Our vineyard research group reads its wireless sensor nodes on foot, several times a week.
We need a small unmanned four-wheeled field rover that drives along the rows and collects the data itself.

1. Two rovers a year, each under 9,000 euros in parts and labour. We supply scanners, satellite receiver and antenna, and laptop.
2. Ready to work, at most 1,000 mm long, 650 mm wide and 850 mm high. It must turn round within a strip 1.2 m wide.
3. Mass 53 kg ready to drive. Payload 10 kg on top. It must bear being lifted from above with 600 N.
4. At least 0.7 m/s on level grass, and 4 hours on a charge at 0.6 m/s. Our chargers are 24 V.
5. Laden, it climbs and stands on 20 degrees at a tyre grip of 0.7. If power fails on the way down, it stops within 0.3 m.
6. Ground clearance 50 mm.
7. An emergency stop within reach at either end, which bears a 300 N blow. Releasing it must not restart the rover. One person must be able to push the rover with its drives off.
8. Rain, mud and dust, up to 35 °C. Battery ventilation to EN 62485-2.
9. It carries two laser scanners (102 mm wide, 1.1 kg, four M5 threads in the back on 76 x 32 mm), each with a clear half-circle of view outward from its end, no more than 250 mm above ground.
10. It carries a satellite antenna, 160 mm across on a 5/8-11 UNC thread, with only thin aerials above it, and a 380 x 242 mm laptop that can be used in the field.
11. We move instruments about with hand tools, without drilling.
12. Batteries are changed from above with hand tools.
13. The maker is an institute workshop with machine tools, sheet metal work, welding, woodwork and printers. Local firms cast, mould, cut, grind, harden, coat and make circuit boards.

## Design

**Turning in a narrow row**

The 1.2 m strip decides the running gear. With one steered axle, a 340 mm wheelbase and 35 degrees of mean steer, the turning centre lies 340 / tan 35° = 486 mm from the middle of the fixed axle, and the front end sweeps a circle more than 1.5 m across. Steering both axles would tighten that, but adds four pivots and their actuators. I drive four fixed wheels and turn by skidding. The farthest point from the centre is then a scanner's nose at 441 mm, so the rover turns within 0.88 m.

The price is torque. My sum of the pieces comes to about 46.5 kg. With the leads and the payload I size the drives for 58 kg laden, or 142 N a wheel. Turning on the spot, a wheel 223 mm out and 170 mm from the middle pulls with 0.606 of its grip: 0.7 x 142 x 0.606 x 0.125 m = 7.5 N m. Rolling at 6 % of the weight adds 1.1, which makes 8.6 N m. A brushed 24 V motor of 0.17 N m on a 70:1 planetary head of 0.9 efficiency gives 10.7 N m rated, and 21.4 at its current limit. At 50:1 it would give 7.7, too little. At 100:1 the light-load speed of 4,250 rpm leaves 0.56 m/s, too slow. At 70:1 it is 0.8 m/s.

On 20 degrees the slope pulls with 195 N and rolling with 32 N. The upper axle carries only about 145 N and can pull 102 N, so the lower wheels take the rest, 7.8 N m each. That is within the rating too.

**Keeping the wheel's load off the gearhead**

A wheel hung on the gearhead's shaft would load it 68 mm out from its face. Instead a 15 mm stainless axle runs in two sealed 6002 bearings in a turned housing outside the wall. The tyre's middle lies only 1.5 mm outboard of the outer bearing's centre. Sideways scrub is the harder load: 79 N at 125 mm, over bearings 19 mm apart, is about 520 N on each. The wheel's weight brings the outer one to about 670 N. On rough ground two wheels may carry everything; then 285 N of weight and 199 N of scrub make it about 1.62 kN, still under a 6002's static rating of some 2.8 kN. One 40 mm bore in the motor mount centres both gearhead and housing, and an Oldham coupling takes the offset that is left. The mount has two screws of its own, so the bearing unit comes off without dropping the motor. A double-lip seal runs on a hardened sleeve, and the hub's collar covers the housing's nose against winding grass.

There is no suspension. At this speed pneumatic tyres have to do, and on rough ground a wheel can go light.

Each motor has a spring-applied brake of 0.4 N m, 28 N m at the wheel, which sets when its current fails.

**Thirteen kilograms of battery**

The run needs about 214 W: 127 W for the electronics and for holding the brakes off, and some 87 W to roll, an estimate. Four hours take 4 x 214 = 856 Wh. Two sealed 12 V 48 Ah lead batteries would give about 35 Ah before cut-off, or 840 Wh, and their 27 kg would bring the rover to about 60.5 kg, 7.5 too many. The cost aim speaks for lead, but the weight rules it out. Two lithium iron phosphate batteries of 12.8 V and 50 Ah, in the same size of case, weigh about 13 kg and give some 45 Ah before cut-off, or 1,150 Wh, a good margin for a rolling power that is only estimated. The low-voltage guard is set to suit them, at 24 V. They work at up to 60 °C, above the 50 that the tub may reach, but take charge only from 0 to 45 °C. After a hot run they must therefore cool first, and whether their own protection circuit blocks charging outside that range has to be settled with the maker. Whether the 24 V chargers suit them has to be checked: these must end at 28.4 to 29.2 V and have no equalising stage.

The opposed gearmotors leave 280 mm between them along the rover. End to end the batteries need 394 mm. Side by side they take 197 mm along and 361 mm across, inside a tub 364 mm wide, so there they stand. Two pillars hold them apart, and a clamp on tie rods holds them down. Everything undoes from above.

**A watertight tub under a frame that takes anything**

For two a year I want no moulds. The tub is 3 mm 5052 sheet, laser-cut, bent and welded, with bevelled ends. A wholly welded chassis would need a new hole for each instrument, so a rim of 30 x 30 slotted profile sits on the tub's ledges, and instruments clamp into its slots. Profile needs only sawing, drilling, tapping and a few counterbores.

Two 140 mm posts and a top bar carry the antenna over the laptop, and serve for lifting. With 600 N taken 100 mm off the middle of a 570 mm span, the bar sees 75 N m. Its section modulus is about 1,920 mm³, so the stress is 39 MPa, low for 6063-T6, which yields at about 170. The nearer end screw takes 405 N; even if its head bore only on the edges of the 2 mm slot lips, they would see about 110 MPa. The bar comes off by slackening two screws and sliding it 25 mm, so they must be tight before anyone lifts. Slack screws alone could drop the rover, so a 3 mm stop, screwed under the bar against each post, blocks that slide. Its slot nut sits beyond the hole that lets the screw's head out. The near stop has to come off before the bar can.

The scanners hang head down from the end rails, which brings their windows to 172–226 mm above ground. Standing on the rails they would look out far too high.

The lid seals on foam squeezed from 8 to 5 mm. A filtered fan blows in about 18 m³/h, which carries off 6 W for each kelvin, so it takes 90 W at 15 K, and the metal walls must shed the rest. Seven slots let out the air under the lid's aprons, which reach 6 mm below them and shed the rain. Four duckbill valves drain the floor's corners.

Printed nylon suits the stop boxes and the fan's cowl, whose louvres would otherwise need tooling. Bearing housings, mounts, hubs and axles are turned and milled.

**Power, stops and leads**

One controller, the fuses and a distribution board sit on a tray at one end, the computer and a second controller on one at the other, both on rubber mounts above the motors. They can be tested on the bench. Leads between the ends run in a duct along one side of the opening above the batteries. Motor leads rise through a grommet in each tray. Scanner and antenna cables hang in wide bows to split entries in the end walls.

Two stop buttons stand at opposite corners. Either one drops the contactor and sets the brakes, while the computer stays alive. Only a separate reset button closes the contactor again. A held release button lifts the brakes for pushing.

**Building and servicing**

The tub is welded first. Then come the frame, motors, bearing units, wall fittings, trays and batteries, then posts, bar and its stops, scanners and antennas, the wheels, the lid and the laptop. The lid lifts off its seal and slides out sideways between the posts. For a battery change, laptop, lid, the near bar stop and the top bar come off first, which is slow.

**Check against the brief**

- Cost: not costed, so the 9,000 euros are not shown; parts and labour have to be priced before release. Brushed motors, sawn profile and the absence of moulds serve it; the lithium batteries and the side sensors cost more.
- Size: met, at 882 mm long, 551 mm wide with the laptop's screen right back (522 over the wheels) and 749 mm high. Turning: met, 0.88 m, within the motors' rating at a grip of 0.7; at a grip of 1 it draws on their short-time torque.
- Mass: met, about 46.5 kg against 53, which leaves room for the leads, about 1 kg that the sum leaves out, and some 5.5 kg for the side sensors, reserve battery and rain cover, whose masses have to be added here and to the drives' 58 kg.
- Payload: to be tested on the 2 mm lid, where it shares the deck with the laptop. Lifting: met at 600 N, 39 MPa in the bar and at worst 110 in its slot lips against 170, which covers the laden rover's 569 N.
- Speed: met by calculation, nearly 0.8 m/s. Running time: met on paper, since 1,150 / 214 is 5.4 hours; the chargers' fit is to be checked.
- Slope: climbing is met at 7.8 N m against 10.7 with the payload in the middle; with it at the deck's lower end it takes about 10.7, which leaves the motors nothing in hand, so it must climb with the loaded end uphill. It must come down that way round too, or a braked stop could lift the upper wheels; even with the payload in the middle, such a stop leaves them only about 33 N. Whether the group can always load and drive it so is still to be asked. Standing is met, since the tyres grip with 374 N against 195.
- Stopping: to be tested, about 0.2 m estimated.
- Clearance: met, 64 mm under the two floor nuts; the tub itself has 75.
- Emergency stop: reach is met by stooping, with a button at each end, its top 354 mm above ground, and separate restart is met; the 300 N blow is to be tested.
- Pushing: to be tested for force, as the wheels turn the motors through 70:1. With dead batteries, the brakes lift only with a charger plugged in. Out in the rows that is a miss, so the release button needs a small reserve battery of its own. It must give 1 A at 24 V for as long as someone pushes; its place, charging and wiring have to be worked out.
- Weather: tub and drives are to be tested in rain and heat. The laptop is not rainproof, so for it this is missed. It needs a clear rain cover, whose shape round screen, hands and antenna has to be worked out, with its heat under it to be tested.
- Ventilation: met, as the lithium batteries give off no gas in normal use. Twelve lead cells of 48 Ah would need about 0.23 m³/h, and the fan, which runs on charge too, blows in 18.
- Scanners: met, windows no higher than 226 mm. The wheels cut the view behind each half-circle, so a wedge beside the rover stays unseen. It could strike someone there as it turns, so this guard is missed: each side needs a sensor that stops the drives. Its kind, its range and its way into the stop circuit have to be worked out, and it is to be tested among leaves.
- Antenna: met with the laptop's screen right back, when one rod aerial alone rises above it; upright, the screen reaches as high as the antenna's top. Laptop: its use is not shown, as the bar crosses 97 mm above the keys and the antenna stands before the screen. Typing and reading have to be tried at full size, and the posts lengthened if they fail. The antenna also stops the screen just past upright, so it cannot be shut in place.
- Moving instruments: met, by the slots; those of the side rails are shut at both ends and need nuts that swing in from the front. Battery change: met, from above.

The side sensors, the reserve battery and the laptop's rain cover are not in the model that follows yet, and all of them hold up its release.

design.py (build123d, millimetres) builds the pieces and their assembly, and ends with product, the parts list, where each made piece names the folder of its shop programs. Its other words: bodies: what moves as one, the first standing still; joins: how the copies of a body hold; joints: a tree, each at 0 in the pose drawn; holds_by: the pair that keeps a setting, or hand, or load; flexible: thin and springy; stops: copies that meet at the end of a range; couples: gears, screws, belts and cables; rolls: how it runs on the floor; cables: drawn only; order: each copy with the way it comes from, and how far; show: about six seconds of the product at work; along: threaded on before the wire is fixed; carries: the load of its use; yearly: how many are made in a year; spec: the ratings, loads, sizes and flows of such a product; drives: what moves each axis; tools: tool points with their payload; unit: two parts of one bought reducer or screw. Part 1 of 4:

FILE: design.py
"""Four-wheel skid-steer field research rover, vineyard build. x across, y along the rover, z up."""

import math

from build123d import *


SIDES = (-1, 1)
BELOW = (Align.CENTER, Align.CENTER, Align.MAX)
ABOVE = (Align.CENTER, Align.CENTER, Align.MIN)
CLEAR = {3: 3.4, 4: 4.5, 5: 5.5, 6: 6.6}  # clearance holes, ISO 273
CORE = {4: 3.3, 6: 5, 8: 6.8}  # tap drills
CLINCH_HOLE, STANDOFF_HOLE = 5.4, 4.2
LEAD_IN = 0.5

# Slotted profile 30 x 30, slot 8
PROFILE, PROFILE_R, CORNER_HOLE, CORNER_PITCH = 30, 2, 4.2, 23.2
SLOT, SLOT_LIP, SLOT_ROOM, SLOT_SHOULDER, SLOT_DEPTH, SLOT_FLOOR = 8.2, 2, 16.5, 5, 9, 8.5
END_THREAD, KEY_HOLE = 22, 6.5  # M8 in the core, and the hole for its key

# Rim frame and bridge
FRAME_W, FRAME_L, RAIL_TOP = 380, 600, 290
RAIL_Z = RAIL_TOP - PROFILE / 2
SIDE_RAIL_X, END_RAIL_Y = (FRAME_W - PROFILE) / 2, (FRAME_L - PROFILE) / 2
SIDE_RAIL_L, POST_L = FRAME_L - 2 * PROFILE, 140
BAR_Z = RAIL_TOP + POST_L + PROFILE / 2
BAR_TOP = BAR_Z + PROFILE / 2
RELEASE_HOLE, RELEASE_SLIDE = 15, 25  # with its near stop off and its two screws slackened, the top bar slides along and lifts off over their heads
BAR_STOP_AT, BAR_STOP_W = 240, 20  # a stop against each post blocks that slide; its slot nut lies inboard of the release hole
TIE, TIE_Y = (5, 1), -40

# Tub; heights count from its underside
WALL, WALL_R = 3, 4
TUB_W, TUB_L, BEVEL = 370, 528, 83
TUB_Z = 75  # ground clearance
INSIDE_W, FLOOR_Z = TUB_W - 2 * WALL, TUB_Z + WALL
LEDGE_H, BOLT_H = RAIL_TOP - PROFILE - TUB_Z, RAIL_Z - TUB_Z  # the frame sits on the ledges
RAIL_FACE_X, SHIM_T, SHIM_W, SHIM_REACH = SIDE_RAIL_X - PROFILE / 2, 2, 20, (9, 17)  # the frame clears the welded tub by a shim, cut to the gap as found
COAMING_H, COAMING_X = 223, RAIL_FACE_X - SHIM_T  # the walls rise inside the frame to the lid's gasket
TAB_W = 2 * (COAMING_X - WALL) - 1
SIDE_BOLTS_Y = (-235, -115, 115, 235)
SEAL_WASHER, RING_WASHER, SPRING_WASHER_T = (6.7, 11, 1), (4.1, 7.2, 1), 0.5
SHELL_FOLD = [(-TUB_L / 2, COAMING_H), (-TUB_L / 2, BEVEL), (BEVEL - TUB_L / 2, 0), (TUB_L / 2 - BEVEL, 0), (TUB_L / 2, BEVEL), (TUB_L / 2, COAMING_H)]
SIDE_FOLD = [(0, 0), (0, LEDGE_H), (COAMING_X - TUB_W / 2, LEDGE_H), (COAMING_X - TUB_W / 2, COAMING_H)]
SOCKET_AT, SOCKET_D, SOCKET_FLATS, SLEEVES_PCD = (-166, 156), 20, 24, 8
RESET_AT, PUSH_D, PUSH_DEPTH = (167, 156), 16, 26  # on the far wall, under the stop button
RELEASE_AT = (-RESET_AT[0], RESET_AT[1])  # the brake release, under the fingers of a hand that grips the far rail
ROCKER_AT, ROCKER_CUT = (-164, 111), (22, 30)
BREAKER_AT, BREAKER_CUT, TRIP_AT, TRIP_STROKE = (-131, 117), (19, 35), -10, 2
ENTRY_H, ENTRY_HOLE, ENTRY_D, ENTRY_PCD, CABLE_GRIP = 134, 44, 54, 26, 0.2
ENTRY_CABLES = {"Cable entry": (5, 6, 6, 5, 5), "Antenna cable entry": (3, 4, 3, 4, 4, 6), "Twin cable entry": (6, 5)}
NEAR_ENTRY_X, RING_D, RING_PCD, RING_OPENING = -78, 74, 64, 50
FAR_ENTRIES_X = (-125, 125)
M12_HOLE, CUT_PLAY = 12.3, 0.4
WALL_GASKET_T, WALL_GASKET_GAP = 1, 0.8  # rubber under the entry ring, and under fan and cowl
DRAINS, DRAIN_HOLE = [(sx * 165, sy * 160) for sx in SIDES for sy in SIDES], 10  # one corner of the floor is the lowest on any slope

# Ventilation: a fan behind the far scanner blows filtered air in, and slots behind the lid's aprons let it out
FAN, FAN_T, FAN_HUB, FAN_HOLE = 60, 25, 26, 56
FAN_AT = (54, 151)  # off the middle, so that a straight key reaches the post's foot screw from below
FAN_SCREWS, FAN_WASHER = [(sx * 25, sy * 25) for sx in SIDES for sy in SIDES], (4.3, 9, 0.8)
COWL_IN, COWL_WALL, COWL_PLENUM, COWL_LEDGE, COWL_ACCESS = 61, 2.5, 9, 2, 10
FILTER, FILTER_T = (76, 68), 8
FILTER_Y, FILTER_Z = (COWL_IN - FILTER[1]) / 2, FAN_T + COWL_WALL + COWL_PLENUM
LOUVRES, LOUVRE_PITCH, LOUVRE_GAP, LOUVRE_DEPTH, LOUVRE_FROM = 7, 8, 5.5, 7, -31  # they fall outward at 45 degrees
VENT, VENT_H, VENTS_X = (50, 6), 211, {-1: (-116, -58, 0, 58, 116), 1: (-116, 116)}

# Deck lid
THIN, THIN_R = 2, 2
LID_L = SIDE_RAIL_L - 2  # lifted off its coaming, it slides out sideways between the posts
LID_TOP, LID_SKIRT, LID_RELIEF, LID_LIFT = 305, 14, 4.5, 20
APRON_W, APRON_H = 2 * RAIL_FACE_X - 4, 28  # behind the end rails the skirt reaches 6 below the vents, and sheds the deck's water past them
LID_SCREWS = [(s * SIDE_RAIL_X, y) for s in SIDES for y in (-235, 0, 235)]
SPACER_D, SPACER_H, LID_HOLE = 16, LID_TOP - THIN - RAIL_TOP, 9  # each spacer is bonded into the lid
SPACER_PILOT = (LID_HOLE - 0.4, THIN - 0.2)  # it leaves room for the lid's powder coat and the glue
GASKET_OUT, GASKET_IN, GASKET_T, GASKET_R = (326, 530), (298, 502), 8, 4  # squeezed to 5

# Wheels
TYRE_D, TYRE_W, WHEELBASE, TRACK = 250, 66, 340, 446
AXLE_Z = TYRE_D / 2
CROWN_DROP, CROWN_W, GROOVES, GROOVE_W, GROOVE_DEPTH, GROOVE_SLANT = 9, 56, 22, 2.5, 2, 48
RIM_D, RIM_W, RIM_WALL, SIDEWALL_RIB = 196, 56, 4, 1.5
RIM_SEAT, RIM_WELL, WELL_W, TYRE_BEAD, SPOKE_RIB = 178, 164, 12, 8, (5, 24)  # 7 inch bead seat with a drop centre, and a rib behind each spoke
SPOKES, WINDOW_R, WINDOW_ROUND, SPOKE_TIP, RIM_BOSS = 5, (23, 77), 4, 15, (40, 10)
HUB_PCD, RIM_THREAD, RIM_PLAY = 58, 8.5, 0.3

# Wheel drive, along its axle from the rover's middle
MOTOR_X, MOTOR_PCD, MOTOR_SINK = 155, 52, 9
MOUNT_D, MOUNT_BORE, MOUNT_PLATE, MOUNT_L, MOUNT_PILOT, WALL_HOLE = 72, 40, 6, INSIDE_W / 2 - MOTOR_X, (46, 2.5), 46.3
MOUNT_PCD, MOUNT_SPREAD, MOUNT_THREAD, HEAD_POCKET = 58, 22.5, 12, (8.5, 3)  # two screws of its own hold the mount to the wall
FLANGE_D, FLANGE_T, FLANGE_PCD, FLANGE_THREAD, BOLTS_FROM = 80, 8, 60, 16, 45
O_RING, O_RING_GROOVE = (70, 2), (2.7, 1.5)  # the flange seats on metal
HOUSING_X, SPIGOT_D, SPIGOT_L, COUPLING_ROOM = TUB_W / 2, 39.97, 8, (35, 10.5)
BEARING_BORE, BEARING_D, BEARING_W, BEARING_GAP = 15, 32, 9, 10  # 6002-2RS, seat H7
NOSE_D, NOSE_R, HOUSING_L, HOUSING_BORE, SEAT_FROM = 42, 2, 50, 27, 13
BEARINGS_X = (HOUSING_X + SEAT_FROM, HOUSING_X + SEAT_FROM + BEARING_W + BEARING_GAP)
CLIP_FROM = SEAT_FROM + 2 * BEARING_W + BEARING_GAP
CLIP_GROOVE, CLIP_T = (33.7, 1.3), 1.2  # DIN 472, 32
SLEEVE_D, SLEEVE_BORE, OUTER_SPACER_D = 20, 15.05, 31.9
SEAL_D, SEAL_W, SEAL_LEAD_D, SEAL_LEAD_ANGLE = 35, 6, 18, 30  # seat and running face to DIN 3760
HUB_X = HOUSING_X + CLIP_FROM + BEARING_GAP
HUB_L, HUB_D, HUB_FLANGE, HUB_COLLAR = 19, 26, (68, 5), (48, 44, 4)
RIM_BACK = HUB_X + HUB_FLANGE[1] - TRACK / 2
WASHER_D, WASHER_T, WASHER_SINK, PIN_HOLE, PIN_HOLE_AT = 30, 5, 13.6, 4, 10.5
STUB_D, STUB_L, COLLAR_D, COLLAR_L = 13.98, 14, 19, 3.5
JOURNAL_D, JOURNAL_RELIEF, HUB_SEAT_D = 15.01, (14.6, 1.5), 14.98  # k6 under the bearings, a slip fit in the hub
AXLE_X = BEARINGS_X[0] - COLLAR_L - STUB_L
JOURNAL_TO = STUB_L + COLLAR_L + 2 * BEARING_W + BEARING_GAP
AXLE_L, AXLE_THREAD, AXLE_DRILL = HUB_X + HUB_L - 0.5 - AXLE_X, 14, 18
STUB_KEY, STUB_KEY_FLOOR, STUB_KEYWAY = (5, 14), 4, 9.3  # DIN 6885 B, flush with the shaft's end
HUB_KEY, HUB_KEY_FLOOR, HUB_KEYWAY = (5, 16), 4.5, 9.8  # DIN 6885 B
STUB_KEY_AT, HUB_KEY_AT = STUB_KEY[1] / 2, AXLE_L - HUB_KEY[1] / 2
COUPLING_D, COUPLING_BORE, COUPLING_DOG, COUPLING_PLAY, PINCH_AT = 32, 14, (8, 4), 0.4, (-11.3, 3.5, STUB_L / 2)
GEAR_D, GEAR_L, MOTOR_D, MOTOR_L, BRAKE_D, BRAKE_L, ENCODER_D, ENCODER_L = 60, 55, 60, 70, 48, 14, 40, 12
OUTPUT_SHOULDER, BRUSH_PITCH = (17, 3), 12
OUTPUT_L, MOTOR_REAR = OUTPUT_SHOULDER[1] + STUB_L, -GEAR_L - MOTOR_L
OUTPUT_KEY_AT, DISC_L = OUTPUT_L - STUB_KEY_AT, AXLE_X - MOTOR_X - OUTPUT_L - COUPLING_PLAY
BRUSH_AT, BRAKE_AT, ENCODER_AT = MOTOR_REAR + 7, MOTOR_REAR - BRAKE_L / 2, MOTOR_REAR - BRAKE_L - ENCODER_L / 2
RATIO, GEAR_EFFICIENCY, MOTOR_NM, LIGHT_RPM, CURRENT_LIMIT = 70, 0.9, 0.17, 4250, 2  # 3500 rpm at the rated torque
BRAKE_NM = 0.4

# Batteries and their clamp
BATTERY, BATTERY_X, BATTERY_LID, MAT_T, MAT, MATS_X = (165, 197, 170), 98, 24, 3, (40, 190), (-152, -44, 44, 152)
BATTERY_TOP = FLOOR_Z + MAT_T + BATTERY[2]
STRAP, STRAP_LOOP = (25, 1), (64, 24)  # fixed to both ends of the battery's lid; its slack stands up on each side of the clamp
POLE_X, POLE_Y, POLE_SINK, POLE_REACH, POLE_PITCH, POLE_LUG, SHROUD = 40, 76, 6, 22, 8, 3, (13, 16, 5)
POLE_H = BATTERY[2] - POLE_SINK + 2
PAD, PAD_T, PAD_GAP, PAD_X = (36, 90), 8, 6, 38
BAY_PAD, BAY_PAD_T, BAY_PAD_H = (300, 16), 1, 75  # a slick strip on each bulkhead, clear of the batteries
CLAMP_Z, CLAMP_X, CLAMP_W, CLAMP_L, LIP = BATTERY_TOP + PAD_GAP, -15, 260, 116, 12
CLAMP_FOLD = [(-CLAMP_L / 2, LIP), (-CLAMP_L / 2, 0), (CLAMP_L / 2, 0), (CLAMP_L / 2, LIP)]
PILLAR, PILLAR_WALL, PILLAR_L, PILLAR_Y = (30, 15), 2, CLAMP_Z - FLOOR_Z, 40
TIE_ROD_L, TIE_ROD_SINK, FLOOR_NUT_HOLE = 200, 7, 8.75  # nuts, clamp, pillars and rods all come out from above
DUCT, DUCT_L, DUCT_WALL, DUCT_PITCH = 30, 180, 1.2, (6.6, 8)  # all cables from end to end run in it, beside the opening
DUCT_AT = (COAMING_X - WALL - DUCT / 2, TUB_Z + LEDGE_H + WALL_R + DUCT / 2)

# Bulkheads and electronics trays
BULKHEAD_Y, SHELF_Z, BULKHEAD_FLANGE = 100, 170, 30
BULKHEAD_FOLD = [(BULKHEAD_FLANGE, SHELF_Z - FLOOR_Z), (0, SHELF_Z - FLOOR_Z), (0, 0)]
BULKHEAD_WINDOWS, BULKHEAD_WINDOW, BULKHEAD_WINDOW_H = (-115, 0, 115), (90, 44), 42
LIMBERS_X, LIMBER_R = (-INSIDE_W / 2, -BATTERY_X, 0, BATTERY_X, INSIDE_W / 2), 8  # through these the battery bay drains to the corners
BRACKET_W, BRACKET_FOLD = 76, [(0, 28), (0, 0), (36, 0)]
INNER_BUFFER, OUTER_BUFFER, BUFFER_D, BUFFER_H = (138, 120), (25, 245), 15, 8
TRAY_Z, TRAY_W, TRAY_Y, TRAY_L = SHELF_Z + BUFFER_H, 300, 106, 147
TRAY_NOTCH, TRAY_HOLE, GROMMET_BORE = (38, 55), 26, 20
TRAY_WINDOW = (110, 70)  # under the computer
TRAY_PASS = {-1: (48, -222), 1: (90, 222)}
BUFFERS = {end: [(sx * x, end * y) for x, y in (INNER_BUFFER, OUTER_BUFFER) for sx in SIDES] for end in SIDES}

# Bought units: body size and the holes in their feet
FOOT_T, FOOT_R = 2, 5.5
COMPUTER, COMPUTER_FEET = (140, 110, 55), [(sx * 76, sy * 35) for sx in SIDES for sy in SIDES]
CONTROLLER, CONTROLLER_FEET = (80, 66, 26), [(sx * 33, sy * 27) for sx in SIDES for sy in SIDES]
CONTACTOR, CONTACTOR_FEET = (40, 40, 40), [(0, s * 26) for s in SIDES]
FUSE, FUSE_FEET = (38, 48, 16), [(0, s * 30) for s in SIDES]
BRANCH_FUSE, BRANCH_FUSE_FEET, BLADE_FUSE = (32, 16, 14), [(s * 22, 0) for s in SIDES], (11, 4, 5)
GUARD, GUARD_FEET = (44, 28, 12), [(s * 28, 0) for s in SIDES]
CONVERTER_12, CONVERTER_12_FEET = (56, 44, 22), [(s * 34, 0) for s in SIDES]
CONVERTER_5, CONVERTER_5_FEET = (30, 26, 16), [(s * 21, 0) for s in SIDES]
SWITCH, SWITCH_FEET = (70, 76, 26), [(0, s * 44) for s in SIDES]
RECEIVER, RECEIVER_FEET = (70, 76, 30), SWITCH_FEET
IMU, IMU_Z, IMU_BOLT, IMU_LUG = (44, 30, 14), 390, 30, 3  # behind the far post, away from the drive current
STUD_H, PORT_OUT, PORT_H = 8, 6, 18
COMPUTER_PORTS = [(x, -42) for x in range(-60, 61, 15)]
POWER_PORTS = [(x, -24) for x in range(-20, 21, 8)]
SIGNAL_PORTS = [(-16, 26), (0, 26), (16, 26), (0, 16)]  # encoder, serial, encoder; enable with the brake output
POWER_PORT_H, SIGNAL_PORT_H = 18, 14
SIDE_PORTS_Y = (-28, -14, 0, 14, 28)
CONTACTOR_STUDS, COIL_PORT, FUSE_STUDS = [(-10, -8), (10, -8)], (0, 12), [(0, 16), (-12, -16), (12, -16), (0, -1)]
BRANCH_PORTS = [(x, y) for y in (-4, 4) for x in (-11, 11)]  # in and out for the drive rail's sense wire, then for the brake release
GUARD_PORTS = [(x, 8) for x in (-12, 0, 12)]  # in, minus, out
TRAY_UNITS = {
    -1: {"Contactor": ((-112, -162), CONTACTOR_FEET), "Main fuse": ((-71, -160), FUSE_FEET), "Controller": ((105, -162), CONTROLLER_FEET),
         "Converter 12 V": ((108, -228), CONVERTER_12_FEET), "Converter 5 V": ((0, -220), CONVERTER_5_FEET),
         "Branch fuse": ((-97, -118), BRANCH_FUSE_FEET), "Battery guard": ((-73, -220), GUARD_FEET)},
    1: {"Computer": ((-25, 178), COMPUTER_FEET), "Controller": ((105, 162), CONTROLLER_FEET)},
}
CLAMP_UNITS = {"Network switch": ((-105, 0), SWITCH_FEET), "Receiver": ((77, 0), RECEIVER_FEET)}

# Distribution board
BOARD, BOARD_T, BOARD_R, BOARD_AT, BOARD_HOLE, STANDOFF_L = (112, 88), 1.6, 3, (6, -157), 3.2, 8
BOARD_HOLES = [(sx * 51, sy * 39) for sx in SIDES for sy in SIDES]
# plug: its place and its socket's height
BOARD_PLUGS = {"supply": (-48, -17.5, 12), "breaker": (-49, 6, 7), "contactor": (-49, 21, 7), "fan": (-36, 38, 11), "far enable": (10, 38, 9), "near enable": (26, 38, 9),
               "near scanner": (-34, -37, 11), "5 V": (-19, -37, 11), "far scanner": (-4, -37, 11), "12 V": (13, -37, 11),
               "near stop": (37, -24, 10), "far stop": (37, -9, 10), "reset": (37, 8, 7), "status": (37, 22, 6), "release": (50, 0, 11),
               "near left brake": (50, -27, 10), "near right brake": (50, -15, 10), "far right brake": (50, 15, 10), "far left brake": (50, 27, 10)}

# Scanners
SCANNER_RAIL_L, SCANNER_RAIL_BOLT, COUNTERBORE = 170, 30, 13
PLATE, PLATE_T, PLATE_R, PLATE_BOLT = (132, 82), 6, 8, 58
PLATE_DROP = (PLATE[1] - PROFILE) / 2
SCANNER_SCREWS, PLATE_SINK = [(sx * 38, z) for sx in SIDES for z in (10, -22)], 11.4  # from the rail's slot
SCANNER_W, SCANNER_BACK, SCANNER_TOP = 102, 54, 322
SCANNER_Y = FRAME_L / 2 + PROFILE + PLATE_T + SCANNER_BACK
SCANNER_BODY, SCANNER_SEAM, SCANNER_NECK, HOOD_RING, SCANNER_H = 82, 73, 96, 133, 150
BASE_FRONT, BASE_BACK, NECK_D, HOOD_D = 6, 26, 98, (66, 91)
M12_X, M12_Y, M12_H, PLUG_L = (-30, -10, 10, 30), 34, 12, 44
M12_FLATS, M12_NUT_H, SPARE_D, SPARE_H, SPARE_THREAD, BLANK_HEAD = 16, 3, 14, 10, 7, 2  # one spare socket has a cap, the other a blanking plug; M12 x 1, IEC 61076-2-101
BASE_SCREWS, SOCKET_FIELD = [(s * x, y) for s in SIDES for x, y in ((44, 47), (38, -22))], (82, 26)

# Stop boxes
BOX, BOX_H, COVER_H, BOX_WALL, BOX_FLOOR, BOX_R = 50, 25, 13, 3.5, 3, 3
TONGUE_H, BOX_GASKET_W, BOX_GASKET_T, BOX_GASKET_GAP = 1.5, 3, 2, 1.4
PRINT_PLAY = 0.6
BOX_X, BOX_Y = (FRAME_W - BOX) / 2, FRAME_L / 2
BOX_BOLTS = [(s * 9, BOX_Y - END_RAIL_Y) for s in SIDES]
COVER_SCREWS, BOSS_D, COVER_SEAT = [(19.5, -19.5), (-19.5, 19.5)], 9, 7
GLAND_Y, GLAND_H, GLAND_L, BUTTON_HOLE, BUTTON_STROKE = 12, 14, 22, 22.3, 4  # IEC 60947-5-1 panel hole
STOP_DEPTH, STOP_TAGS, STOP_LOOP = 20, (8, -1), 30  # a short switch, and a loop of cable under it that lets the cover come off

# Antennas
STUD_D, STUD_BODY, STUD_THREAD, STUD_RELIEF = 24, 30, (15.875, 2.309, 15), (12.5, 4)  # 5/8-11 UNC
STUD_TAP, STUD_DRILL, STUD_FLATS, STUD_FLAT_H = 14, 18, 21, 10
DOME_D, DOME_Z, DOME_BAND, DOME_H = 160, BAR_TOP + STUD_BODY, (44, 56), 79
TNC_AT, TNC_WAY, TNC_L, COAX_PLUG_L = (31, -34, 20), (-0.25, -0.5, -0.83), 18, 22
ROD_AT, ROD_LEAN, PUCK_X, ROD_STUD, PUCK_STUD, ANTENNA_STUD_L = (-82, FRAME_L / 2 + 18, 314), 13, -31, 12, 10, 10
ROD_SHAPE = [(14, 0), (14, 22), (10, 40), (8.5, 42), (8.5, 100), (7.5, 102), (7.5, 326), (2.5, 360), (1.8, 362), (1.5, 446)]
SEAT_FOLD, SEAT_LEG = [(18, 0), (-18, 0), (-18, -63)], [(18, 0), (-48, 0), (-48, -63), (4, -52), (-2, -22), (18, -12)]
SEAT_BOLTS_X = (-128, -102)
NODE, NODE_Y, NODE_RISE, NODE_BOLT, NODE_LUG, WHIP_H = (28, 76, 32), 25, 2, 46, 3, 11
WHIP = [(18, 0), (125, -20), (204, -51)]

# Laptop, about its hinge
HINGE_AT, LAPTOP_W, LAPTOP_L, LAPTOP_T, DECK_H = (-80, -20, 327), 380, 242, 24, 6
SCREEN_T, SCREEN_OPEN, SCREEN_TRAVEL, KNUCKLE_D = 6, 147, 58, 10
PANEL, PANEL_AT = (194, 345), 122
KEYS, KEY_PITCH, KEYS_AT, TOUCHPAD, TOUCHPAD_AT = (6, 18), 19, 95, (55, 100), 195
POWER_KEY, REST_SEAM = (48, -180), 162
DONGLE_AT, LAN_AT, SIDE_PORT_Z = 202, 166, -5
LAPTOP_PADS, LAPTOP_PAD = [(x, s * 150) for x in (40, 200) for s in SIDES], (30, 30, 4)


# ---- Sketch helpers

def half_section(points):
    """The (radius, height) outline of a turned piece."""
    with BuildSketch(Plane.XZ) as section:
        Polygon(*points, align=None)
    return section.sketch


def folded(plane, face, thickness, radius):
    """The section of a bent sheet; the metal lies to the left of the line along one face."""
    line = [Vector(p) for p in face]
    lefts = [Vector(0, 0, 1).cross(b - a).normalized() for a, b in zip(line, line[1:])]
    pairs = list(zip([lefts[0], *lefts], [*lefts, lefts[-1]]))
    back = [p + (a + b) * (thickness / (1 + a.dot(b))) for p, (a, b) in zip(line, pairs)]
    with BuildSketch(plane) as section:
        Polygon(*[(p.X, p.Y) for p in line + back[::-1]], align=None)
        for p, q, (a, b) in list(zip(line, back, pairs))[1:-1]:
            outer, inner = (p, q) if a.cross(b).Z > 0 else (q, p)
            fillet(section.vertices().sort_by_distance(outer)[0], radius + thickness)
            fillet(section.vertices().sort_by_distance(inner)[0], radius)
    return section.sketch


def slot_outline():
    """One T-slot, open toward +y."""
    face = PROFILE / 2
    right = [(SLOT / 2, face), (SLOT / 2, face - SLOT_LIP), (SLOT_ROOM / 2, face - SLOT_LIP), (SLOT_ROOM / 2, face - SLOT_SHOULDER), (SLOT_FLOOR / 2, face - SLOT_DEPTH)]
    return [(-x, y) for x, y in right] + right[::-1]


def profile_section():
    with BuildSketch() as section:
        RectangleRounded(PROFILE, PROFILE, PROFILE_R)
        with PolarLocations(0, 4):
            Polygon(*slot_outline(), align=None, mode=Mode.SUBTRACT)
        Circle(CORE[8] / 2, mode=Mode.SUBTRACT)
        with GridLocations(CORNER_PITCH, CORNER_PITCH, 2, 2):
            Circle(CORNER_HOLE / 2, mode=Mode.SUBTRACT)
    return section.sketch


def ring_points(bore, outside, length, edge):
    """The half section of a bush with its four edges broken."""
    a, b = bore / 2, outside / 2
    return [(a + edge, 0), (b - edge, 0), (b, edge), (b, length - edge), (b - edge, length), (a + edge, length), (a, length - edge), (a, edge)]


def drill_point(d):
    return d / 2 / math.tan(math.radians(59))


def tapped_hole(d, thread, depth, mouth, way):
    """The half section of a blind tapped hole on the axis, from the height of its mouth, up (1) or down (-1)."""
    core = CORE[d] / 2
    return half_section([(r, mouth + way * z) for r, z in [(0, 0), (d / 2, 0), (d / 2, thread), (core, thread), (core, depth), (0, depth + drill_point(CORE[d]))]])


def bolt_circle(pcd, count=4, start=BOLTS_FROM):
    return [(pcd / 2 * math.cos(a), pcd / 2 * math.sin(a)) for a in (math.radians(start + 360 * k / count) for k in range(count))]


def mount_screws():
    return [bolt_circle(MOUNT_PCD, 1, s * MOUNT_SPREAD)[0] for s in SIDES]


def feet_of(units):
    return [(x + u, y + v) for (x, y), feet in units.values() for u, v in feet]


def foot_plate(size, feet):
    """The base of a bought unit with a lug round each screw."""
    with BuildSketch() as plate:
        Rectangle(*size[:2])
        for x, y in feet:
            with Locations((x, y)):
                Circle(FOOT_R)
            along_x = abs(x) > size[0] / 2
            with Locations((x / 2, y) if along_x else (x, y / 2)):
                Rectangle(*((abs(x), 2 * FOOT_R) if along_x else (2 * FOOT_R, abs(y))))
        with Locations(*feet):
            Circle(CLEAR[4] / 2, mode=Mode.SUBTRACT)
    return plate.sketch


# ---- Frame and bridge

def make_end_rail():
    with BuildPart() as rail:
        extrude(profile_section(), FRAME_W / 2, both=True)
        with Locations(*[(0, 0, s * SIDE_RAIL_X) for s in SIDES]):
            Cylinder(KEY_HOLE / 2, PROFILE, rotation=(90, 0, 0), mode=Mode.SUBTRACT)
        Cylinder(KEY_HOLE / 2, PROFILE, rotation=(0, 90, 0), mode=Mode.SUBTRACT)
    return rail.part


def tapped_profile(length):
    with BuildPart() as rail:
        extrude(profile_section(), length / 2, both=True)
        with Locations(*[(0, 0, s * (length - END_THREAD) / 2) for s in SIDES]):
            Cylinder(8 / 2, END_THREAD, mode=Mode.SUBTRACT)
    return rail.part


def make_side_rail():
    return tapped_profile(SIDE_RAIL_L)


def make_post():
    return tapped_profile(POST_L)


def make_top_bar():
    """Its underside faces -x."""
    with BuildPart() as bar:
        extrude(profile_section(), FRAME_L / 2, both=True)
        with Locations(*[(0, 0, s * END_RAIL_Y) for s in SIDES]):
            Cylinder(KEY_HOLE / 2, PROFILE, rotation=(0, 90, 0), mode=Mode.SUBTRACT)
        with Locations(*[(-PROFILE / 2, 0, s * (END_RAIL_Y - RELEASE_SLIDE)) for s in SIDES]):
            Cylinder(RELEASE_HOLE / 2, 2 * SLOT_LIP, rotation=(0, 90, 0), mode=Mode.SUBTRACT)
    return bar.part


def make_bar_stop():
    """z = 0 lies against the top bar's underside, and the end toward +x against a post."""
    back, front = BAR_STOP_W / 2, END_RAIL_Y - PROFILE / 2 - BAR_STOP_AT
    with BuildPart() as stop:
        with BuildSketch():
            with Locations(((front - back) / 2, 0)):
                RectangleRounded(front + back, BAR_STOP_W, 2)
            Circle(CLEAR[6] / 2, mode=Mode.SUBTRACT)
        extrude(amount=WALL)
    return stop.part


def make_cable_tie():
    wide, thick = TIE
    with BuildPart() as tie:
        with BuildSketch():
            RectangleRounded(PROFILE + 2 * thick, PROFILE + 2 * thick, PROFILE_R + thick)
            with Locations((8, -PROFILE / 2 - 2.5)):
                Rectangle(6, 4)
            RectangleRounded(PROFILE, PROFILE, PROFILE_R, mode=Mode.SUBTRACT)
        extrude(amount=wide / 2, both=True)
    return tie.part


def make_frame_shim():
    """It drops over its screw from +x."""
    below, above = SHIM_REACH
    with BuildPart() as shim:
        with BuildSketch():
            with Locations(((above - below) / 2, 0)):
                RectangleRounded(above + below, SHIM_W, 2)
            with Locations((-below / 2, 0)):
                SlotCenterToCenter(below, CLEAR[6], mode=Mode.SUBTRACT)
        extrude(amount=SHIM_T)
    return shim.part


def make_scanner_rail():
    with BuildPart() as rail:
        extrude(profile_section(), SCANNER_RAIL_L / 2, both=True)
        with Locations(*[Location((0, PROFILE / 2, s * SCANNER_RAIL_BOLT), (-90, 0, 0)) for s in SIDES]):
            CounterBoreHole(CLEAR[6] / 2, COUNTERBORE / 2, SLOT_DEPTH)
    return rail.part


def make_scanner_plate():
    """Its back lies on z = 0, with the rail's slot along x."""
    with BuildPart() as plate:
        with BuildSketch():
            with Locations((0, -PLATE_DROP)):
                RectangleRounded(*PLATE, PLATE_R)
            with Locations(*[(s * PLATE_BOLT, 0) for s in SIDES]):
                Circle(CLEAR[6] / 2, mode=Mode.SUBTRACT)
        extrude(amount=PLATE_T)
        with Locations(*[Location((x, y, 0), (180, 0, 0)) for x, y in SCANNER_SCREWS]):
            CounterSinkHole(CLEAR[5] / 2, PLATE_SINK / 2, counter_sink_angle=90)
    return plate.part


# ---- Tub and deck

def tab_shoulder(side):
    """What is cut from each top corner of an end wall, to pass under the side wall's ledge."""
    under = LEDGE_H - WALL
    return [(side * x, z) for x, z in [(TAB_W / 2, COAMING_H), (TAB_W / 2, under), (INSIDE_W / 2 - WALL_R, under), (INSIDE_W / 2, under - WALL_R), (INSIDE_W / 2, COAMING_H)]]


def end_wall_openings(end):
    with BuildSketch() as openings:
        for side in SIDES:
            Polygon(*tab_shoulder(side)[::side], align=None)
        with Locations(*[(x, VENT_H) for x in VENTS_X[end]]):
            SlotOverall(*VENT)
        if end < 0:
            with Locations((NEAR_ENTRY_X, ENTRY_H)):
                Circle(RING_OPENING / 2)
                with Locations(*bolt_circle(RING_PCD)):
                    Circle(CLINCH_HOLE / 2)
            with Locations(SOCKET_AT):
                Circle(SOCKET_D / 2 + 0.25)
            for at, (w, h) in ((ROCKER_AT, ROCKER_CUT), (BREAKER_AT, BREAKER_CUT)):
                with Locations(at):
                    RectangleRounded(w + CUT_PLAY, h + CUT_PLAY, 0.5)
        else:
            with Locations(*[(x, ENTRY_H) for x in FAR_ENTRIES_X]):
                Circle(ENTRY_HOLE / 2)
            with Locations(RESET_AT, RELEASE_AT):
                Circle((PUSH_D + CUT_PLAY) / 2)
            with Locations(FAN_AT):
                Circle(FAN_HOLE / 2)
                with Locations(*FAN_SCREWS):
                    Circle(CLINCH_HOLE / 2)
    return openings.sketch


def make_tub_shell():
    with BuildPart() as shell:
        extrude(folded(Plane.YZ, SHELL_FOLD, WALL, WALL_R), INSIDE_W / 2, both=True)
        for end in SIDES:
            extrude(Plane.XZ.offset(-end * TUB_L / 2) * end_wall_openings(end), WALL, both=True, mode=Mode.SUBTRACT)
        with Locations(*[(0, s * PILLAR_Y) for s in SIDES]):
            Hole(FLOOR_NUT_HOLE / 2)
        with Locations(*DRAINS):
            Hole(DRAIN_HOLE / 2)
    return shell.part


def side_outline(top):
    """A side wall seen from outside, up to a height."""
    with BuildSketch() as outline:
        Polygon((-TUB_L / 2, top), *SHELL_FOLD[1:-1], (TUB_L / 2, top), align=None)
        fillet(outline.vertices().filter_by_position(Axis.Y, 0, BEVEL), WALL_R + WALL)
        with Locations(*[(s * WHEELBASE / 2, AXLE_Z - TUB_Z) for s in SIDES]):
            Circle(WALL_HOLE / 2, mode=Mode.SUBTRACT)
            with Locations(*bolt_circle(FLANGE_PCD)):
                Circle(CLEAR[6] / 2, mode=Mode.SUBTRACT)
            with Locations(*[(across, up) for up, across in mount_screws()]):
                Circle(CLEAR[4] / 2, mode=Mode.SUBTRACT)
    return outline.sketch


def make_side_wall():
    with BuildPart() as wall:
        extrude(folded(Plane.XZ, SIDE_FOLD, WALL, WALL_R), TUB_L / 2, both=True)
        extrude(Plane.YZ * side_outline(COAMING_H), PROFILE, both=True, mode=Mode.INTERSECT)
        with Locations(Plane.YZ), Locations(*[(y, BOLT_H) for y in SIDE_BOLTS_Y]):
            Hole(CLEAR[6] / 2)
    return wall.part


def make_bulkhead():
    with BuildPart() as bulkhead:
        extrude(folded(Plane.YZ, BULKHEAD_FOLD, WALL, WALL_R), INSIDE_W / 2, both=True)
        with BuildSketch(Plane.XZ):
            with Locations(*[(x, BULKHEAD_WINDOW_H) for x in BULKHEAD_WINDOWS]):
                SlotOverall(*BULKHEAD_WINDOW)
            with Locations(*[(x, 0) for x in LIMBERS_X]):
                Circle(LIMBER_R)
        extrude(amount=-WALL, mode=Mode.SUBTRACT)
        with Locations(*[(s * INNER_BUFFER[0], INNER_BUFFER[1] - BULKHEAD_Y) for s in SIDES]):
            Hole(CLINCH_HOLE / 2)
    return bulkhead.part


def make_tray_bracket():
    with BuildPart() as bracket:
        extrude(folded(Plane.YZ, BRACKET_FOLD, WALL, WALL_R), BRACKET_W / 2, both=True)
        with Locations(*[(s * OUTER_BUFFER[0], TUB_L / 2 - WALL - OUTER_BUFFER[1]) for s in SIDES]):
            Hole(CLINCH_HOLE / 2)
    return bracket.part


def lid_openings(length, width, relief):
    """Corner reliefs and screw holes, on a blank of that size."""
    with BuildSketch() as openings:
        with GridLocations(width, length, 2, 2):
            Rectangle(2 * relief, 2 * relief)
        with Locations(*LID_SCREWS):
            Circle(LID_HOLE / 2)
    return openings.sketch


def make_lid():
    """Its top lies on z = 0."""
    with BuildPart() as lid:
        Box(FRAME_W, LID_L, APRON_H, align=BELOW)
        fillet(lid.edges().group_by(Axis.Z)[-1], THIN_R + THIN)
        offset(amount=-THIN, openings=lid.faces().sort_by(Axis.Z)[0])
        extrude(lid_openings(LID_L, FRAME_W, LID_RELIEF), -APRON_H, mode=Mode.SUBTRACT)
        with Locations((0, 0, -LID_SKIRT)), GridLocations(FRAME_W, 0, 2, 1):
            Box(FRAME_W - APRON_W, LID_L, APRON_H, align=BELOW, mode=Mode.SUBTRACT)
    return lid.part


def make_lid_gasket():
    with BuildPart() as gasket:
        with BuildSketch():
            RectangleRounded(*GASKET_OUT, GASKET_R)
            RectangleRounded(*GASKET_IN, GASKET_R, mode=Mode.SUBTRACT)
        extrude(amount=GASKET_T)
    return gasket.part


def make_lid_spacer():
    pilot_d, pilot_l = SPACER_PILOT
    with BuildPart() as spacer:
        Cylinder(SPACER_D / 2, SPACER_H, align=ABOVE)
        chamfer(spacer.edges().filter_by(GeomType.CIRCLE), LEAD_IN)
        with Locations((0, 0, SPACER_H)):
            Cylinder(pilot_d / 2, pilot_l, align=ABOVE)
        Hole(CLEAR[6] / 2)
    return spacer.part


def make_entry_ring():
    """It carries the near cable entry, and comes off to let moulded plugs through the wall."""
    with BuildPart() as ring:
        with BuildSketch():
            Circle(RING_D / 2)
            Circle(ENTRY_HOLE / 2, mode=Mode.SUBTRACT)
            with Locations(*bolt_circle(RING_PCD)):
                Circle(CLEAR[4] / 2, mode=Mode.SUBTRACT)
        extrude(amount=WALL)
    return ring.part


def make_entry_gasket():
    with BuildPart() as gasket:
        with BuildSketch():
            Circle(RING_D / 2)
            Circle(RING_OPENING / 2, mode=Mode.SUBTRACT)
            with Locations(*bolt_circle(RING_PCD)):
                Circle(CLEAR[4] / 2, mode=Mode.SUBTRACT)
        extrude(amount=WALL_GASKET_T)
    return gasket.part


def make_drain_valve():
    """A duckbill that lets water out and none in. z = 0 is the floor's underside; its bead is notched down to the floor."""
    neck = DRAIN_HOLE / 2 + 0.1
    with BuildPart() as valve:
        revolve(half_section([(3, -WALL - 1.5), (neck, -WALL - 1.5), (neck + 1, -WALL), (neck, -WALL), (neck, 0), (8, 0), (7.5, 2), (4, 2), (4, 9), (0, 9), (0, 3), (3, 3)]), Axis.Z)
        with BuildSketch(Plane.XZ):
            for s in SIDES:
                Polygon(*[(s * x, z) for x, z in [(4, 4), (4, 9), (1, 9)]][::s], align=None)
        extrude(amount=neck, both=True, mode=Mode.SUBTRACT)
        Box(0.2, 5, 9, align=ABOVE, mode=Mode.SUBTRACT)
        with Locations((0, 0, -WALL)):
            Box(2 * DRAIN_HOLE, 3, 2, align=BELOW, mode=Mode.SUBTRACT)
    return valve.part


# ---- Ventilation; z = 0 is the gasket on the far wall, and y points up

def make_fan():
    """Frame, struts, hub and blades as one"""
    with BuildPart() as fan:
        with BuildSketch():
            RectangleRounded(FAN, FAN, 4)
            Circle(FAN_HOLE / 2, mode=Mode.SUBTRACT)
            with Locations(*FAN_SCREWS):
                Circle(CLEAR[4] / 2, mode=Mode.SUBTRACT)
        extrude(amount=FAN_T)
        Cylinder(FAN_HUB / 2, FAN_T - 2, align=ABOVE)
        with PolarLocations(0, 2, 45, 180):
            Box(FAN, 3, 3, align=ABOVE)
        with Locations((0, 0, FAN_T / 2 + 1)), PolarLocations((FAN_HUB + FAN_HOLE) / 4 - 2, 5):
            Box((FAN_HOLE - FAN_HUB) / 2, 16, 1.2, rotation=(50, 0, 0))
    return fan.part


def make_fan_gasket():
    """It lies under both the fan's frame and the cowl's rim."""
    with BuildPart() as gasket:
        with BuildSketch():
            RectangleRounded(COWL_IN + 2 * COWL_WALL, COWL_IN + 2 * COWL_WALL, COWL_WALL)
            Circle(FAN_HOLE / 2, mode=Mode.SUBTRACT)
            with Locations(*FAN_SCREWS):
                Circle(CLEAR[4] / 2, mode=Mode.SUBTRACT)
        extrude(amount=WALL_GASKET_T)
    return gasket.part


def make_fan_cowl():
    """Air comes in through louvres under the scanner's rail, then through the filter, and over a weir to the fan. What the filter catches drains through its slot."""
    (wide, high), front = FILTER, FILTER_Z + FILTER_T
    with BuildPart() as cowl:
        with BuildSketch():
            RectangleRounded(COWL_IN + 2 * COWL_WALL, COWL_IN + 2 * COWL_WALL, COWL_WALL)
            Rectangle(COWL_IN, COWL_IN, mode=Mode.SUBTRACT)
        extrude(amount=FAN_T)
        with BuildSketch(Plane.XY.offset(FAN_T)):
            with Locations((0, FILTER_Y)):
                RectangleRounded(wide + 2 * COWL_WALL, high + 2 * COWL_WALL, COWL_WALL)
        extrude(amount=front + LOUVRE_DEPTH - FAN_T)
        with Locations((0, FILTER_Y, FILTER_Z)):
            Box(wide - 2 * COWL_LEDGE, high - COWL_LEDGE, COWL_PLENUM, align=BELOW, mode=Mode.SUBTRACT)
            Box(wide, high, FILTER_T, align=ABOVE, mode=Mode.SUBTRACT)
            Box(wide - 2 * COWL_LEDGE, high, FILTER_T, align=(Align.CENTER, Align.MAX, Align.MIN), mode=Mode.SUBTRACT)
        with Locations((0, 0, FAN_T)):
            Cylinder(FAN_HOLE / 2, COWL_WALL, align=ABOVE, mode=Mode.SUBTRACT)
        with BuildSketch(Plane.YZ):
            with Locations(*[(LOUVRE_FROM + k * LOUVRE_PITCH, front + LOUVRE_DEPTH) for k in range(LOUVRES)]):
                Polygon((0, 0), (LOUVRE_DEPTH, -LOUVRE_DEPTH), (LOUVRE_DEPTH + LOUVRE_GAP, -LOUVRE_DEPTH), (LOUVRE_GAP, 0), align=None)
        extrude(amount=wide / 2 - COWL_LEDGE, both=True, mode=Mode.SUBTRACT)
        with Locations(*[(x, y, front + LOUVRE_DEPTH) for x, y in FAN_SCREWS]):  # with the filter out, the key goes through the louvres
            CounterBoreHole(CLEAR[4] / 2, COWL_ACCESS / 2, LOUVRE_DEPTH + FILTER_T + COWL_PLENUM)
    return cowl.part


def make_air_filter():
    """Open-cell foam; it is pinched to pass the ledges of its slot."""
    return foam_pad(FILTER, FILTER_T, 1)


# ---- Battery bay and trays

def make_battery_mat():
    """Two strips carry a battery."""
    with BuildPart() as mat:
        with BuildSketch():
            RectangleRounded(*MAT, 8)
        extrude(amount=MAT_T)
    return mat.part


def foam_pad(size, thickness, corner=4):
    with BuildPart() as pad:
        with BuildSketch():
            RectangleRounded(*size, corner)
        extrude(amount=thickness)
    return pad.part


def make_clamp_pad():
    return foam_pad(PAD, PAD_T)


def make_bay_pad():
    with BuildPart() as pad:
        with BuildSketch():
            RectangleRounded(*BAY_PAD, 4)
        extrude(amount=BAY_PAD_T)
    return pad.part


def make_battery_pillar():
    """A loose tube over a tie rod: it keeps the batteries apart and sets the clamp's height."""
    with BuildPart() as pillar:
        with BuildSketch():
            Rectangle(*PILLAR)
            offset(amount=-PILLAR_WALL, mode=Mode.SUBTRACT)
        extrude(amount=PILLAR_L)
    return pillar.part


def clamp_holes():
    """From the clamp's middle."""
    holes = [(CLEAR[6], (0, s * PILLAR_Y)) for s in SIDES] + [(CLINCH_HOLE, at) for at in feet_of(CLAMP_UNITS)]
    return [(d, (x - CLAMP_X, y)) for d, (x, y) in holes]


def make_battery_clamp():
    with BuildPart() as clamp:
        extrude(folded(Plane.YZ, CLAMP_FOLD, THIN, THIN_R), CLAMP_W / 2, both=True)
        for d, at in clamp_holes():
            with Locations(at):
                Hole(d / 2)
    return clamp.part


def tray_fold(end):
    return [(0, LIP), (0, 0), (end * TRAY_L, 0)][::end]


def tray_openings(end):
    """All that is cut from a tray's floor, with y from its lip."""
    holes = [(CLEAR[4], at) for at in BUFFERS[end]] + [(CLINCH_HOLE, at) for at in feet_of(TRAY_UNITS[end])] + [(TRAY_HOLE, TRAY_PASS[end])]
    if end < 0:
        holes += [(STANDOFF_HOLE, (BOARD_AT[0] + x, BOARD_AT[1] + y)) for x, y in BOARD_HOLES]
    with BuildSketch() as openings:
        for d, (x, y) in holes:
            with Locations((x, y - end * TRAY_Y)):
                Circle(d / 2)
        if end < 0:  # room behind the breaker
            with Locations((-TRAY_W / 2, -TRAY_L)):
                RectangleRounded(2 * TRAY_NOTCH[0], 2 * TRAY_NOTCH[1], 5)
        else:
            x, y = TRAY_UNITS[end]["Computer"][0]
            with Locations((x, y - TRAY_Y)):
                RectangleRounded(*TRAY_WINDOW, 10)
    return openings.sketch


def tray(end):
    with BuildPart() as plate:
        extrude(folded(Plane.YZ, tray_fold(end), THIN, THIN_R), TRAY_W / 2, both=True)
        extrude(tray_openings(end), THIN, mode=Mode.SUBTRACT)
    return plate.part


def make_power_tray():
    return tray(-1)


def make_computer_tray():
    return tray(1)


def make_distribution_board():
    with BuildPart() as board:
        with BuildSketch():
            RectangleRounded(*BOARD, BOARD_R)
            with Locations(*BOARD_HOLES):
                Circle(BOARD_HOLE / 2, mode=Mode.SUBTRACT)
        extrude(amount=BOARD_T)
    return board.part


# ---- Wheel drive; z runs outward along the axle

def make_motor_mount():
    """One bore centres both the gear case and the bearing housing."""
    bore, out, pilot, top, c = MOUNT_BORE / 2, MOUNT_D / 2, MOUNT_PILOT[0] / 2, MOUNT_L + MOUNT_PILOT[1], LEAD_IN
    with BuildPart() as mount:
        revolve(half_section([(bore + c, 0), (out - c, 0), (out, c), (out, MOUNT_L - c), (out - c, MOUNT_L), (pilot, MOUNT_L), (pilot, top - c), (pilot - c, top),
                              (bore + c, top), (bore, top - c), (bore, c)]), Axis.Z)
        with Locations((0, 0, top)), Locations(*bolt_circle(MOTOR_PCD, 4, 0)):
            CounterBoreHole(CLEAR[5] / 2, MOTOR_SINK / 2, top - MOUNT_PLATE)
        for d, depth, spots in ((6, FLANGE_THREAD, bolt_circle(FLANGE_PCD)), (4, MOUNT_THREAD, mount_screws())):
            with Locations((0, 0, MOUNT_L)), Locations(*spots):
                CounterBoreHole(CORE[d] / 2, d / 2, depth)
    return mount.part


def make_bearing_housing():
    bore, seat, spigot, out, nose, c = HOUSING_BORE / 2, BEARING_D / 2, SPIGOT_D / 2, FLANGE_D / 2, NOSE_D / 2, LEAD_IN
    room, room_to, seal, seal_from = COUPLING_ROOM[0] / 2, COUPLING_ROOM[1], SEAL_D / 2, HOUSING_L - SEAL_W
    with BuildPart() as housing:
        revolve(half_section([(room + c, -SPIGOT_L), (spigot - 2 * c, -SPIGOT_L), (spigot, 2 * c - SPIGOT_L), (spigot, 0), (out - c, 0), (out, c), (out, FLANGE_T - c),
                              (out - c, FLANGE_T), (nose, FLANGE_T), (nose, HOUSING_L - c), (nose - c, HOUSING_L), (seal + c, HOUSING_L), (seal, HOUSING_L - c),
                              (seal, seal_from), (seat + c, seal_from), (seat, seal_from - c), (seat, SEAT_FROM), (bore, SEAT_FROM), (bore, room_to), (room, room_to), (room, c - SPIGOT_L)]), Axis.Z)
        fillet(housing.edges().filter_by(GeomType.CIRCLE).sort_by_distance((nose, 0, FLANGE_T))[0], NOSE_R)
        with Locations((0, 0, CLIP_FROM)):
            Cylinder(CLIP_GROOVE[0] / 2, CLIP_GROOVE[1], align=ABOVE, mode=Mode.SUBTRACT)
        with BuildSketch():
            Circle(O_RING[0] / 2 + O_RING_GROOVE[0])
            Circle(O_RING[0] / 2, mode=Mode.SUBTRACT)
        extrude(amount=O_RING_GROOVE[1], mode=Mode.SUBTRACT)
        with Locations(*bolt_circle(FLANGE_PCD)):
            Hole(CLEAR[6] / 2)
        with Locations(*mount_screws()):
            Cylinder(HEAD_POCKET[0] / 2, HEAD_POCKET[1], align=ABOVE, mode=Mode.SUBTRACT)
    return housing.part


def make_o_ring():
    with BuildPart() as ring:
        Torus(sum(O_RING) / 2, O_RING[1] / 2)
    return ring.part


def keyseat(size, floor, at):
    """The milled seat of a square-ended key, seen from +x."""
    with BuildSketch(Plane.YZ.offset(floor)) as outline:
        with Locations((0, at)):
            SlotCenterToCenter(size[1], size[0], rotation=90)
    return outline.sketch


def make_axle():
    stub, collar, journal, seat, c = STUB_D / 2, COLLAR_D / 2, JOURNAL_D / 2, HUB_SEAT_D / 2, LEAD_IN
    shoulder, relief = STUB_L + COLLAR_L, JOURNAL_RELIEF[0] / 2
    with BuildPart() as axle:
        revolve(half_section([(0, 0), (stub - c, 0), (stub, c), (stub, STUB_L), (collar, STUB_L), (collar, shoulder), (relief, shoulder),
                              (relief, shoulder + JOURNAL_RELIEF[1]), (journal, shoulder + JOURNAL_RELIEF[1]), (journal, JOURNAL_TO), (seat, JOURNAL_TO + 1), (seat, AXLE_L - c), (seat - c, AXLE_L), (0, AXLE_L)]), Axis.Z)
        revolve(tapped_hole(6, AXLE_THREAD, AXLE_DRILL, AXLE_L, -1), Axis.Z, mode=Mode.SUBTRACT)
        extrude(keyseat(STUB_KEY, STUB_KEY_FLOOR, STUB_KEY_AT), collar, mode=Mode.SUBTRACT)
        extrude(keyseat(HUB_KEY, HUB_KEY_FLOOR, HUB_KEY_AT), collar, mode=Mode.SUBTRACT)
    return axle.part

def make_coupling_hub():
    """Half of an Oldham coupling: keyway toward +x, slit toward -x, and two dogs along y."""
    wide, high = COUPLING_DOG
    with BuildPart() as hub:
        revolve(half_section(ring_points(COUPLING_BORE, COUPLING_D, STUB_L, LEAD_IN)), Axis.Z)
        with BuildSketch(Plane.XY.offset(STUB_L)):
            Circle(COUPLING_D / 2 - 2 * LEAD_IN)
            Circle(COUPLING_BORE / 2 + 2 * LEAD_IN, mode=Mode.SUBTRACT)
            Rectangle(wide, COUPLING_D, mode=Mode.INTERSECT)
        extrude(amount=high - COUPLING_PLAY)
        chamfer(hub.edges().group_by(Axis.Z)[-1].filter_by(Axis.Y), 2 * LEAD_IN)
        Box(STUB_KEYWAY, STUB_KEY[0], STUB_L, align=(Align.MIN, Align.CENTER, Align.MIN), mode=Mode.SUBTRACT)
        Box(COUPLING_D, 1, STUB_L, align=(Align.MAX, Align.CENTER, Align.MIN), mode=Mode.SUBTRACT)
        with Locations(Plane(PINCH_AT, z_dir=(0, 1, 0))):
            Cylinder(7.5 / 2, COUPLING_D, align=ABOVE, mode=Mode.SUBTRACT)
            Cylinder(CLEAR[4] / 2, PINCH_AT[1], align=BELOW, mode=Mode.SUBTRACT)
            Cylinder(4 / 2, COUPLING_D, align=BELOW, mode=Mode.SUBTRACT)
    return hub.part


def make_coupling_disc():
    """It slides on the dogs of both hubs, and so takes up their offset."""
    wide, high = COUPLING_DOG
    with BuildPart() as disc:
        revolve(half_section(ring_points(COUPLING_BORE, COUPLING_D, DISC_L, LEAD_IN)), Axis.Z)
        Box(COUPLING_D, wide + 0.04, high, align=ABOVE, mode=Mode.SUBTRACT)
        with Locations((0, 0, DISC_L)):
            Box(wide + 0.04, COUPLING_D, high, align=BELOW, mode=Mode.SUBTRACT)
    return disc.part


def make_axle_sleeve():
    """Between the inner rings."""
    with BuildPart() as sleeve:
        revolve(half_section(ring_points(SLEEVE_BORE, SLEEVE_D, BEARING_GAP, LEAD_IN)), Axis.Z)
    return sleeve.part


def make_seal_sleeve():
    """Hardened and plunge-ground for the seal's lips, which it enters by its long lead-in."""
    lead = (SLEEVE_D - SEAL_LEAD_D) / 2 / math.tan(math.radians(SEAL_LEAD_ANGLE))
    points = ring_points(SLEEVE_BORE, SLEEVE_D, BEARING_GAP, LEAD_IN)
    with BuildPart() as sleeve:
        revolve(half_section([points[0], (SEAL_LEAD_D / 2, 0), (SLEEVE_D / 2, lead), *points[3:]]), Axis.Z)
    return sleeve.part


def make_outer_spacer():
    with BuildPart() as spacer:
        revolve(half_section(ring_points(HOUSING_BORE, OUTER_SPACER_D, BEARING_GAP, LEAD_IN)), Axis.Z)
    return spacer.part


def make_hub():
    """Its collar covers the housing's nose against winding grass."""
    bore, barrel, flange, thick, c = BEARING_BORE / 2, HUB_D / 2, HUB_FLANGE[0] / 2, HUB_FLANGE[1], LEAD_IN
    out, inside, deep = HUB_COLLAR[0] / 2, HUB_COLLAR[1] / 2, HUB_COLLAR[2]
    with BuildPart() as hub:
        revolve(half_section([(bore + c, 0), (inside, 0), (inside, -deep), (out, -deep), (out, 0), (flange, 0), (flange, thick - c), (flange - c, thick), (barrel, thick),
                              (barrel, HUB_L - c), (barrel - c, HUB_L), (bore, HUB_L), (bore, c)]), Axis.Z)
        Box(HUB_KEYWAY, HUB_KEY[0], HUB_L, align=(Align.MIN, Align.CENTER, Align.MIN), mode=Mode.SUBTRACT)
        with Locations(*bolt_circle(HUB_PCD, SPOKES, 0)):
            Hole(CLEAR[5] / 2)
    return hub.part


def make_end_washer():
    """It clamps the hub, and overlaps the rim's bore."""
    with BuildPart() as washer:
        Cylinder(WASHER_D / 2, WASHER_T, align=ABOVE)
        chamfer(washer.edges().group_by(Axis.Z)[-1], 1)
        with Locations((0, 0, WASHER_T)):
            CounterSinkHole(CLEAR[6] / 2, WASHER_SINK / 2, counter_sink_angle=90)
        with Locations((PIN_HOLE_AT, 0)):
            Hole(PIN_HOLE / 2)
    return washer.part


def make_rim():
    """z = 0 is the tyre's middle."""
    half, seat, well, lip, (tip, reach) = RIM_W / 2, RIM_SEAT / 2, RIM_WELL / 2, RIM_D / 2, WINDOW_R
    boss, top, bore, barrel = RIM_BOSS[0] / 2, RIM_W / 2 + RIM_BOSS[1], (HUB_D + RIM_PLAY) / 2, RIM_WELL / 2 - RIM_WALL
    recess, floor = WASHER_D / 2 + RIM_PLAY, HUB_X + HUB_L - TRACK / 2 - 0.1
    flat, ramp, rib_from = WELL_W / 2, WELL_W / 2 + seat - well, HUB_FLANGE[0] / 2 + 2
    spread = math.pi / SPOKES - math.asin(SPOKE_TIP / 2 / reach)
    corners = [(reach * math.cos(spread), s * reach * math.sin(spread)) for s in SIDES]
    with BuildSketch() as window:
        with BuildLine():
            Polyline(corners[1], (tip, 0), corners[0])
            ThreePointArc(corners[0], (reach, 0), corners[1])
        make_face()
        fillet(window.vertices(), WINDOW_ROUND)
    with BuildPart() as rib:
        extrude(half_section([(rib_from, RIM_BACK), (barrel + 1, RIM_BACK - SPOKE_RIB[1]), (barrel + 1, RIM_BACK + 1), (rib_from, RIM_BACK + 1)]), SPOKE_RIB[0] / 2, both=True)
    with BuildPart() as rim:
        revolve(half_section([(bore, RIM_BACK), (barrel, RIM_BACK), (barrel, -flat - 2), (seat - RIM_WALL, -ramp - 2), (seat - RIM_WALL, -half), (lip, -half),
                              (lip, RIM_WALL - half), (seat, RIM_WALL - half), (seat, -ramp), (well, -flat), (well, flat), (seat, ramp), (seat, half - RIM_WALL), (lip, half - RIM_WALL),
                              (lip, half - 1), (lip - 1, half), (boss, half), (boss - 2, top), (recess, top), (recess, floor), (bore, floor)]), Axis.Z)
        with BuildSketch():
            with PolarLocations(0, SPOKES, 180 / SPOKES):
                add(window.sketch)
        extrude(amount=half, mode=Mode.SUBTRACT)
        face = rim.faces().filter_by(Axis.Z).filter_by_position(Axis.Z, half, half).sort_by(SortBy.AREA)[-1]
        fillet([e for wire in face.inner_wires() if len(wire.edges()) > 1 for e in wire.edges()], 1.5)
        with PolarLocations(0, SPOKES):
            add(rib.part)
        with Locations((0, 0, RIM_BACK)), Locations(*bolt_circle(HUB_PCD, SPOKES, 0)):
            Cylinder(5 / 2, RIM_THREAD, align=ABOVE, mode=Mode.SUBTRACT)
        with Locations((5 - barrel, 0, -2)):  # the valve
            Cylinder(3.5, 12, rotation=(0, 90, 0))
    return rim.part


def make_tyre():
    """A pneumatic tyre with slanted grooves, and a rib round each sidewall."""
    top, seat, lip, half, bead = TYRE_D / 2, RIM_SEAT / 2, RIM_D / 2, TYRE_W / 2, RIM_W / 2 - RIM_WALL
    shoulder, crown = top - CROWN_DROP, CROWN_W / 2
    crown_r, belly = (crown**2 + CROWN_DROP**2) / (2 * CROWN_DROP), (lip + shoulder) / 2
    with BuildPart() as groove:
        with Locations((top, 0, 0)), Locations(Rot(-GROOVE_SLANT, 0, 0)):
            Box(TYRE_W, GROOVE_W, 1.8 * half, align=ABOVE)
        Torus(top - crown_r, crown_r - GROOVE_DEPTH, mode=Mode.SUBTRACT)
    with BuildPart() as tyre:
        with BuildSketch(Plane.XZ):
            with BuildLine():
                Polyline((lip, RIM_W / 2), (lip, bead), (seat, bead), (seat, -bead), (lip, -bead), (lip, -RIM_W / 2))
                for s in SIDES:
                    ThreePointArc((lip, s * RIM_W / 2), (belly, s * (half - 1)), (shoulder, s * crown))
                ThreePointArc((shoulder, -crown), (top, 0), (shoulder, crown))
            make_face()
            with Locations((belly, 0)), GridLocations(0, TYRE_W - 2 * SIDEWALL_RIB, 1, 2):
                Circle(SIDEWALL_RIB)
            with Locations((belly + 1, 0)):  # the air
                Ellipse(11, bead + 2, mode=Mode.SUBTRACT)
                Rectangle(top - seat, 2 * (bead - TYRE_BEAD), align=(Align.MAX, Align.CENTER), mode=Mode.SUBTRACT)
        revolve(axis=Axis.Z)
        with PolarLocations(0, GROOVES, 3):
            add(Pos(0, 0, 2) * groove.part, mode=Mode.SUBTRACT)
        with PolarLocations(0, GROOVES, 3 + 180 / GROOVES):
            add((Pos(0, 0, 2) * groove.part).mirror(Plane.XY), mode=Mode.SUBTRACT)
    return tyre.part
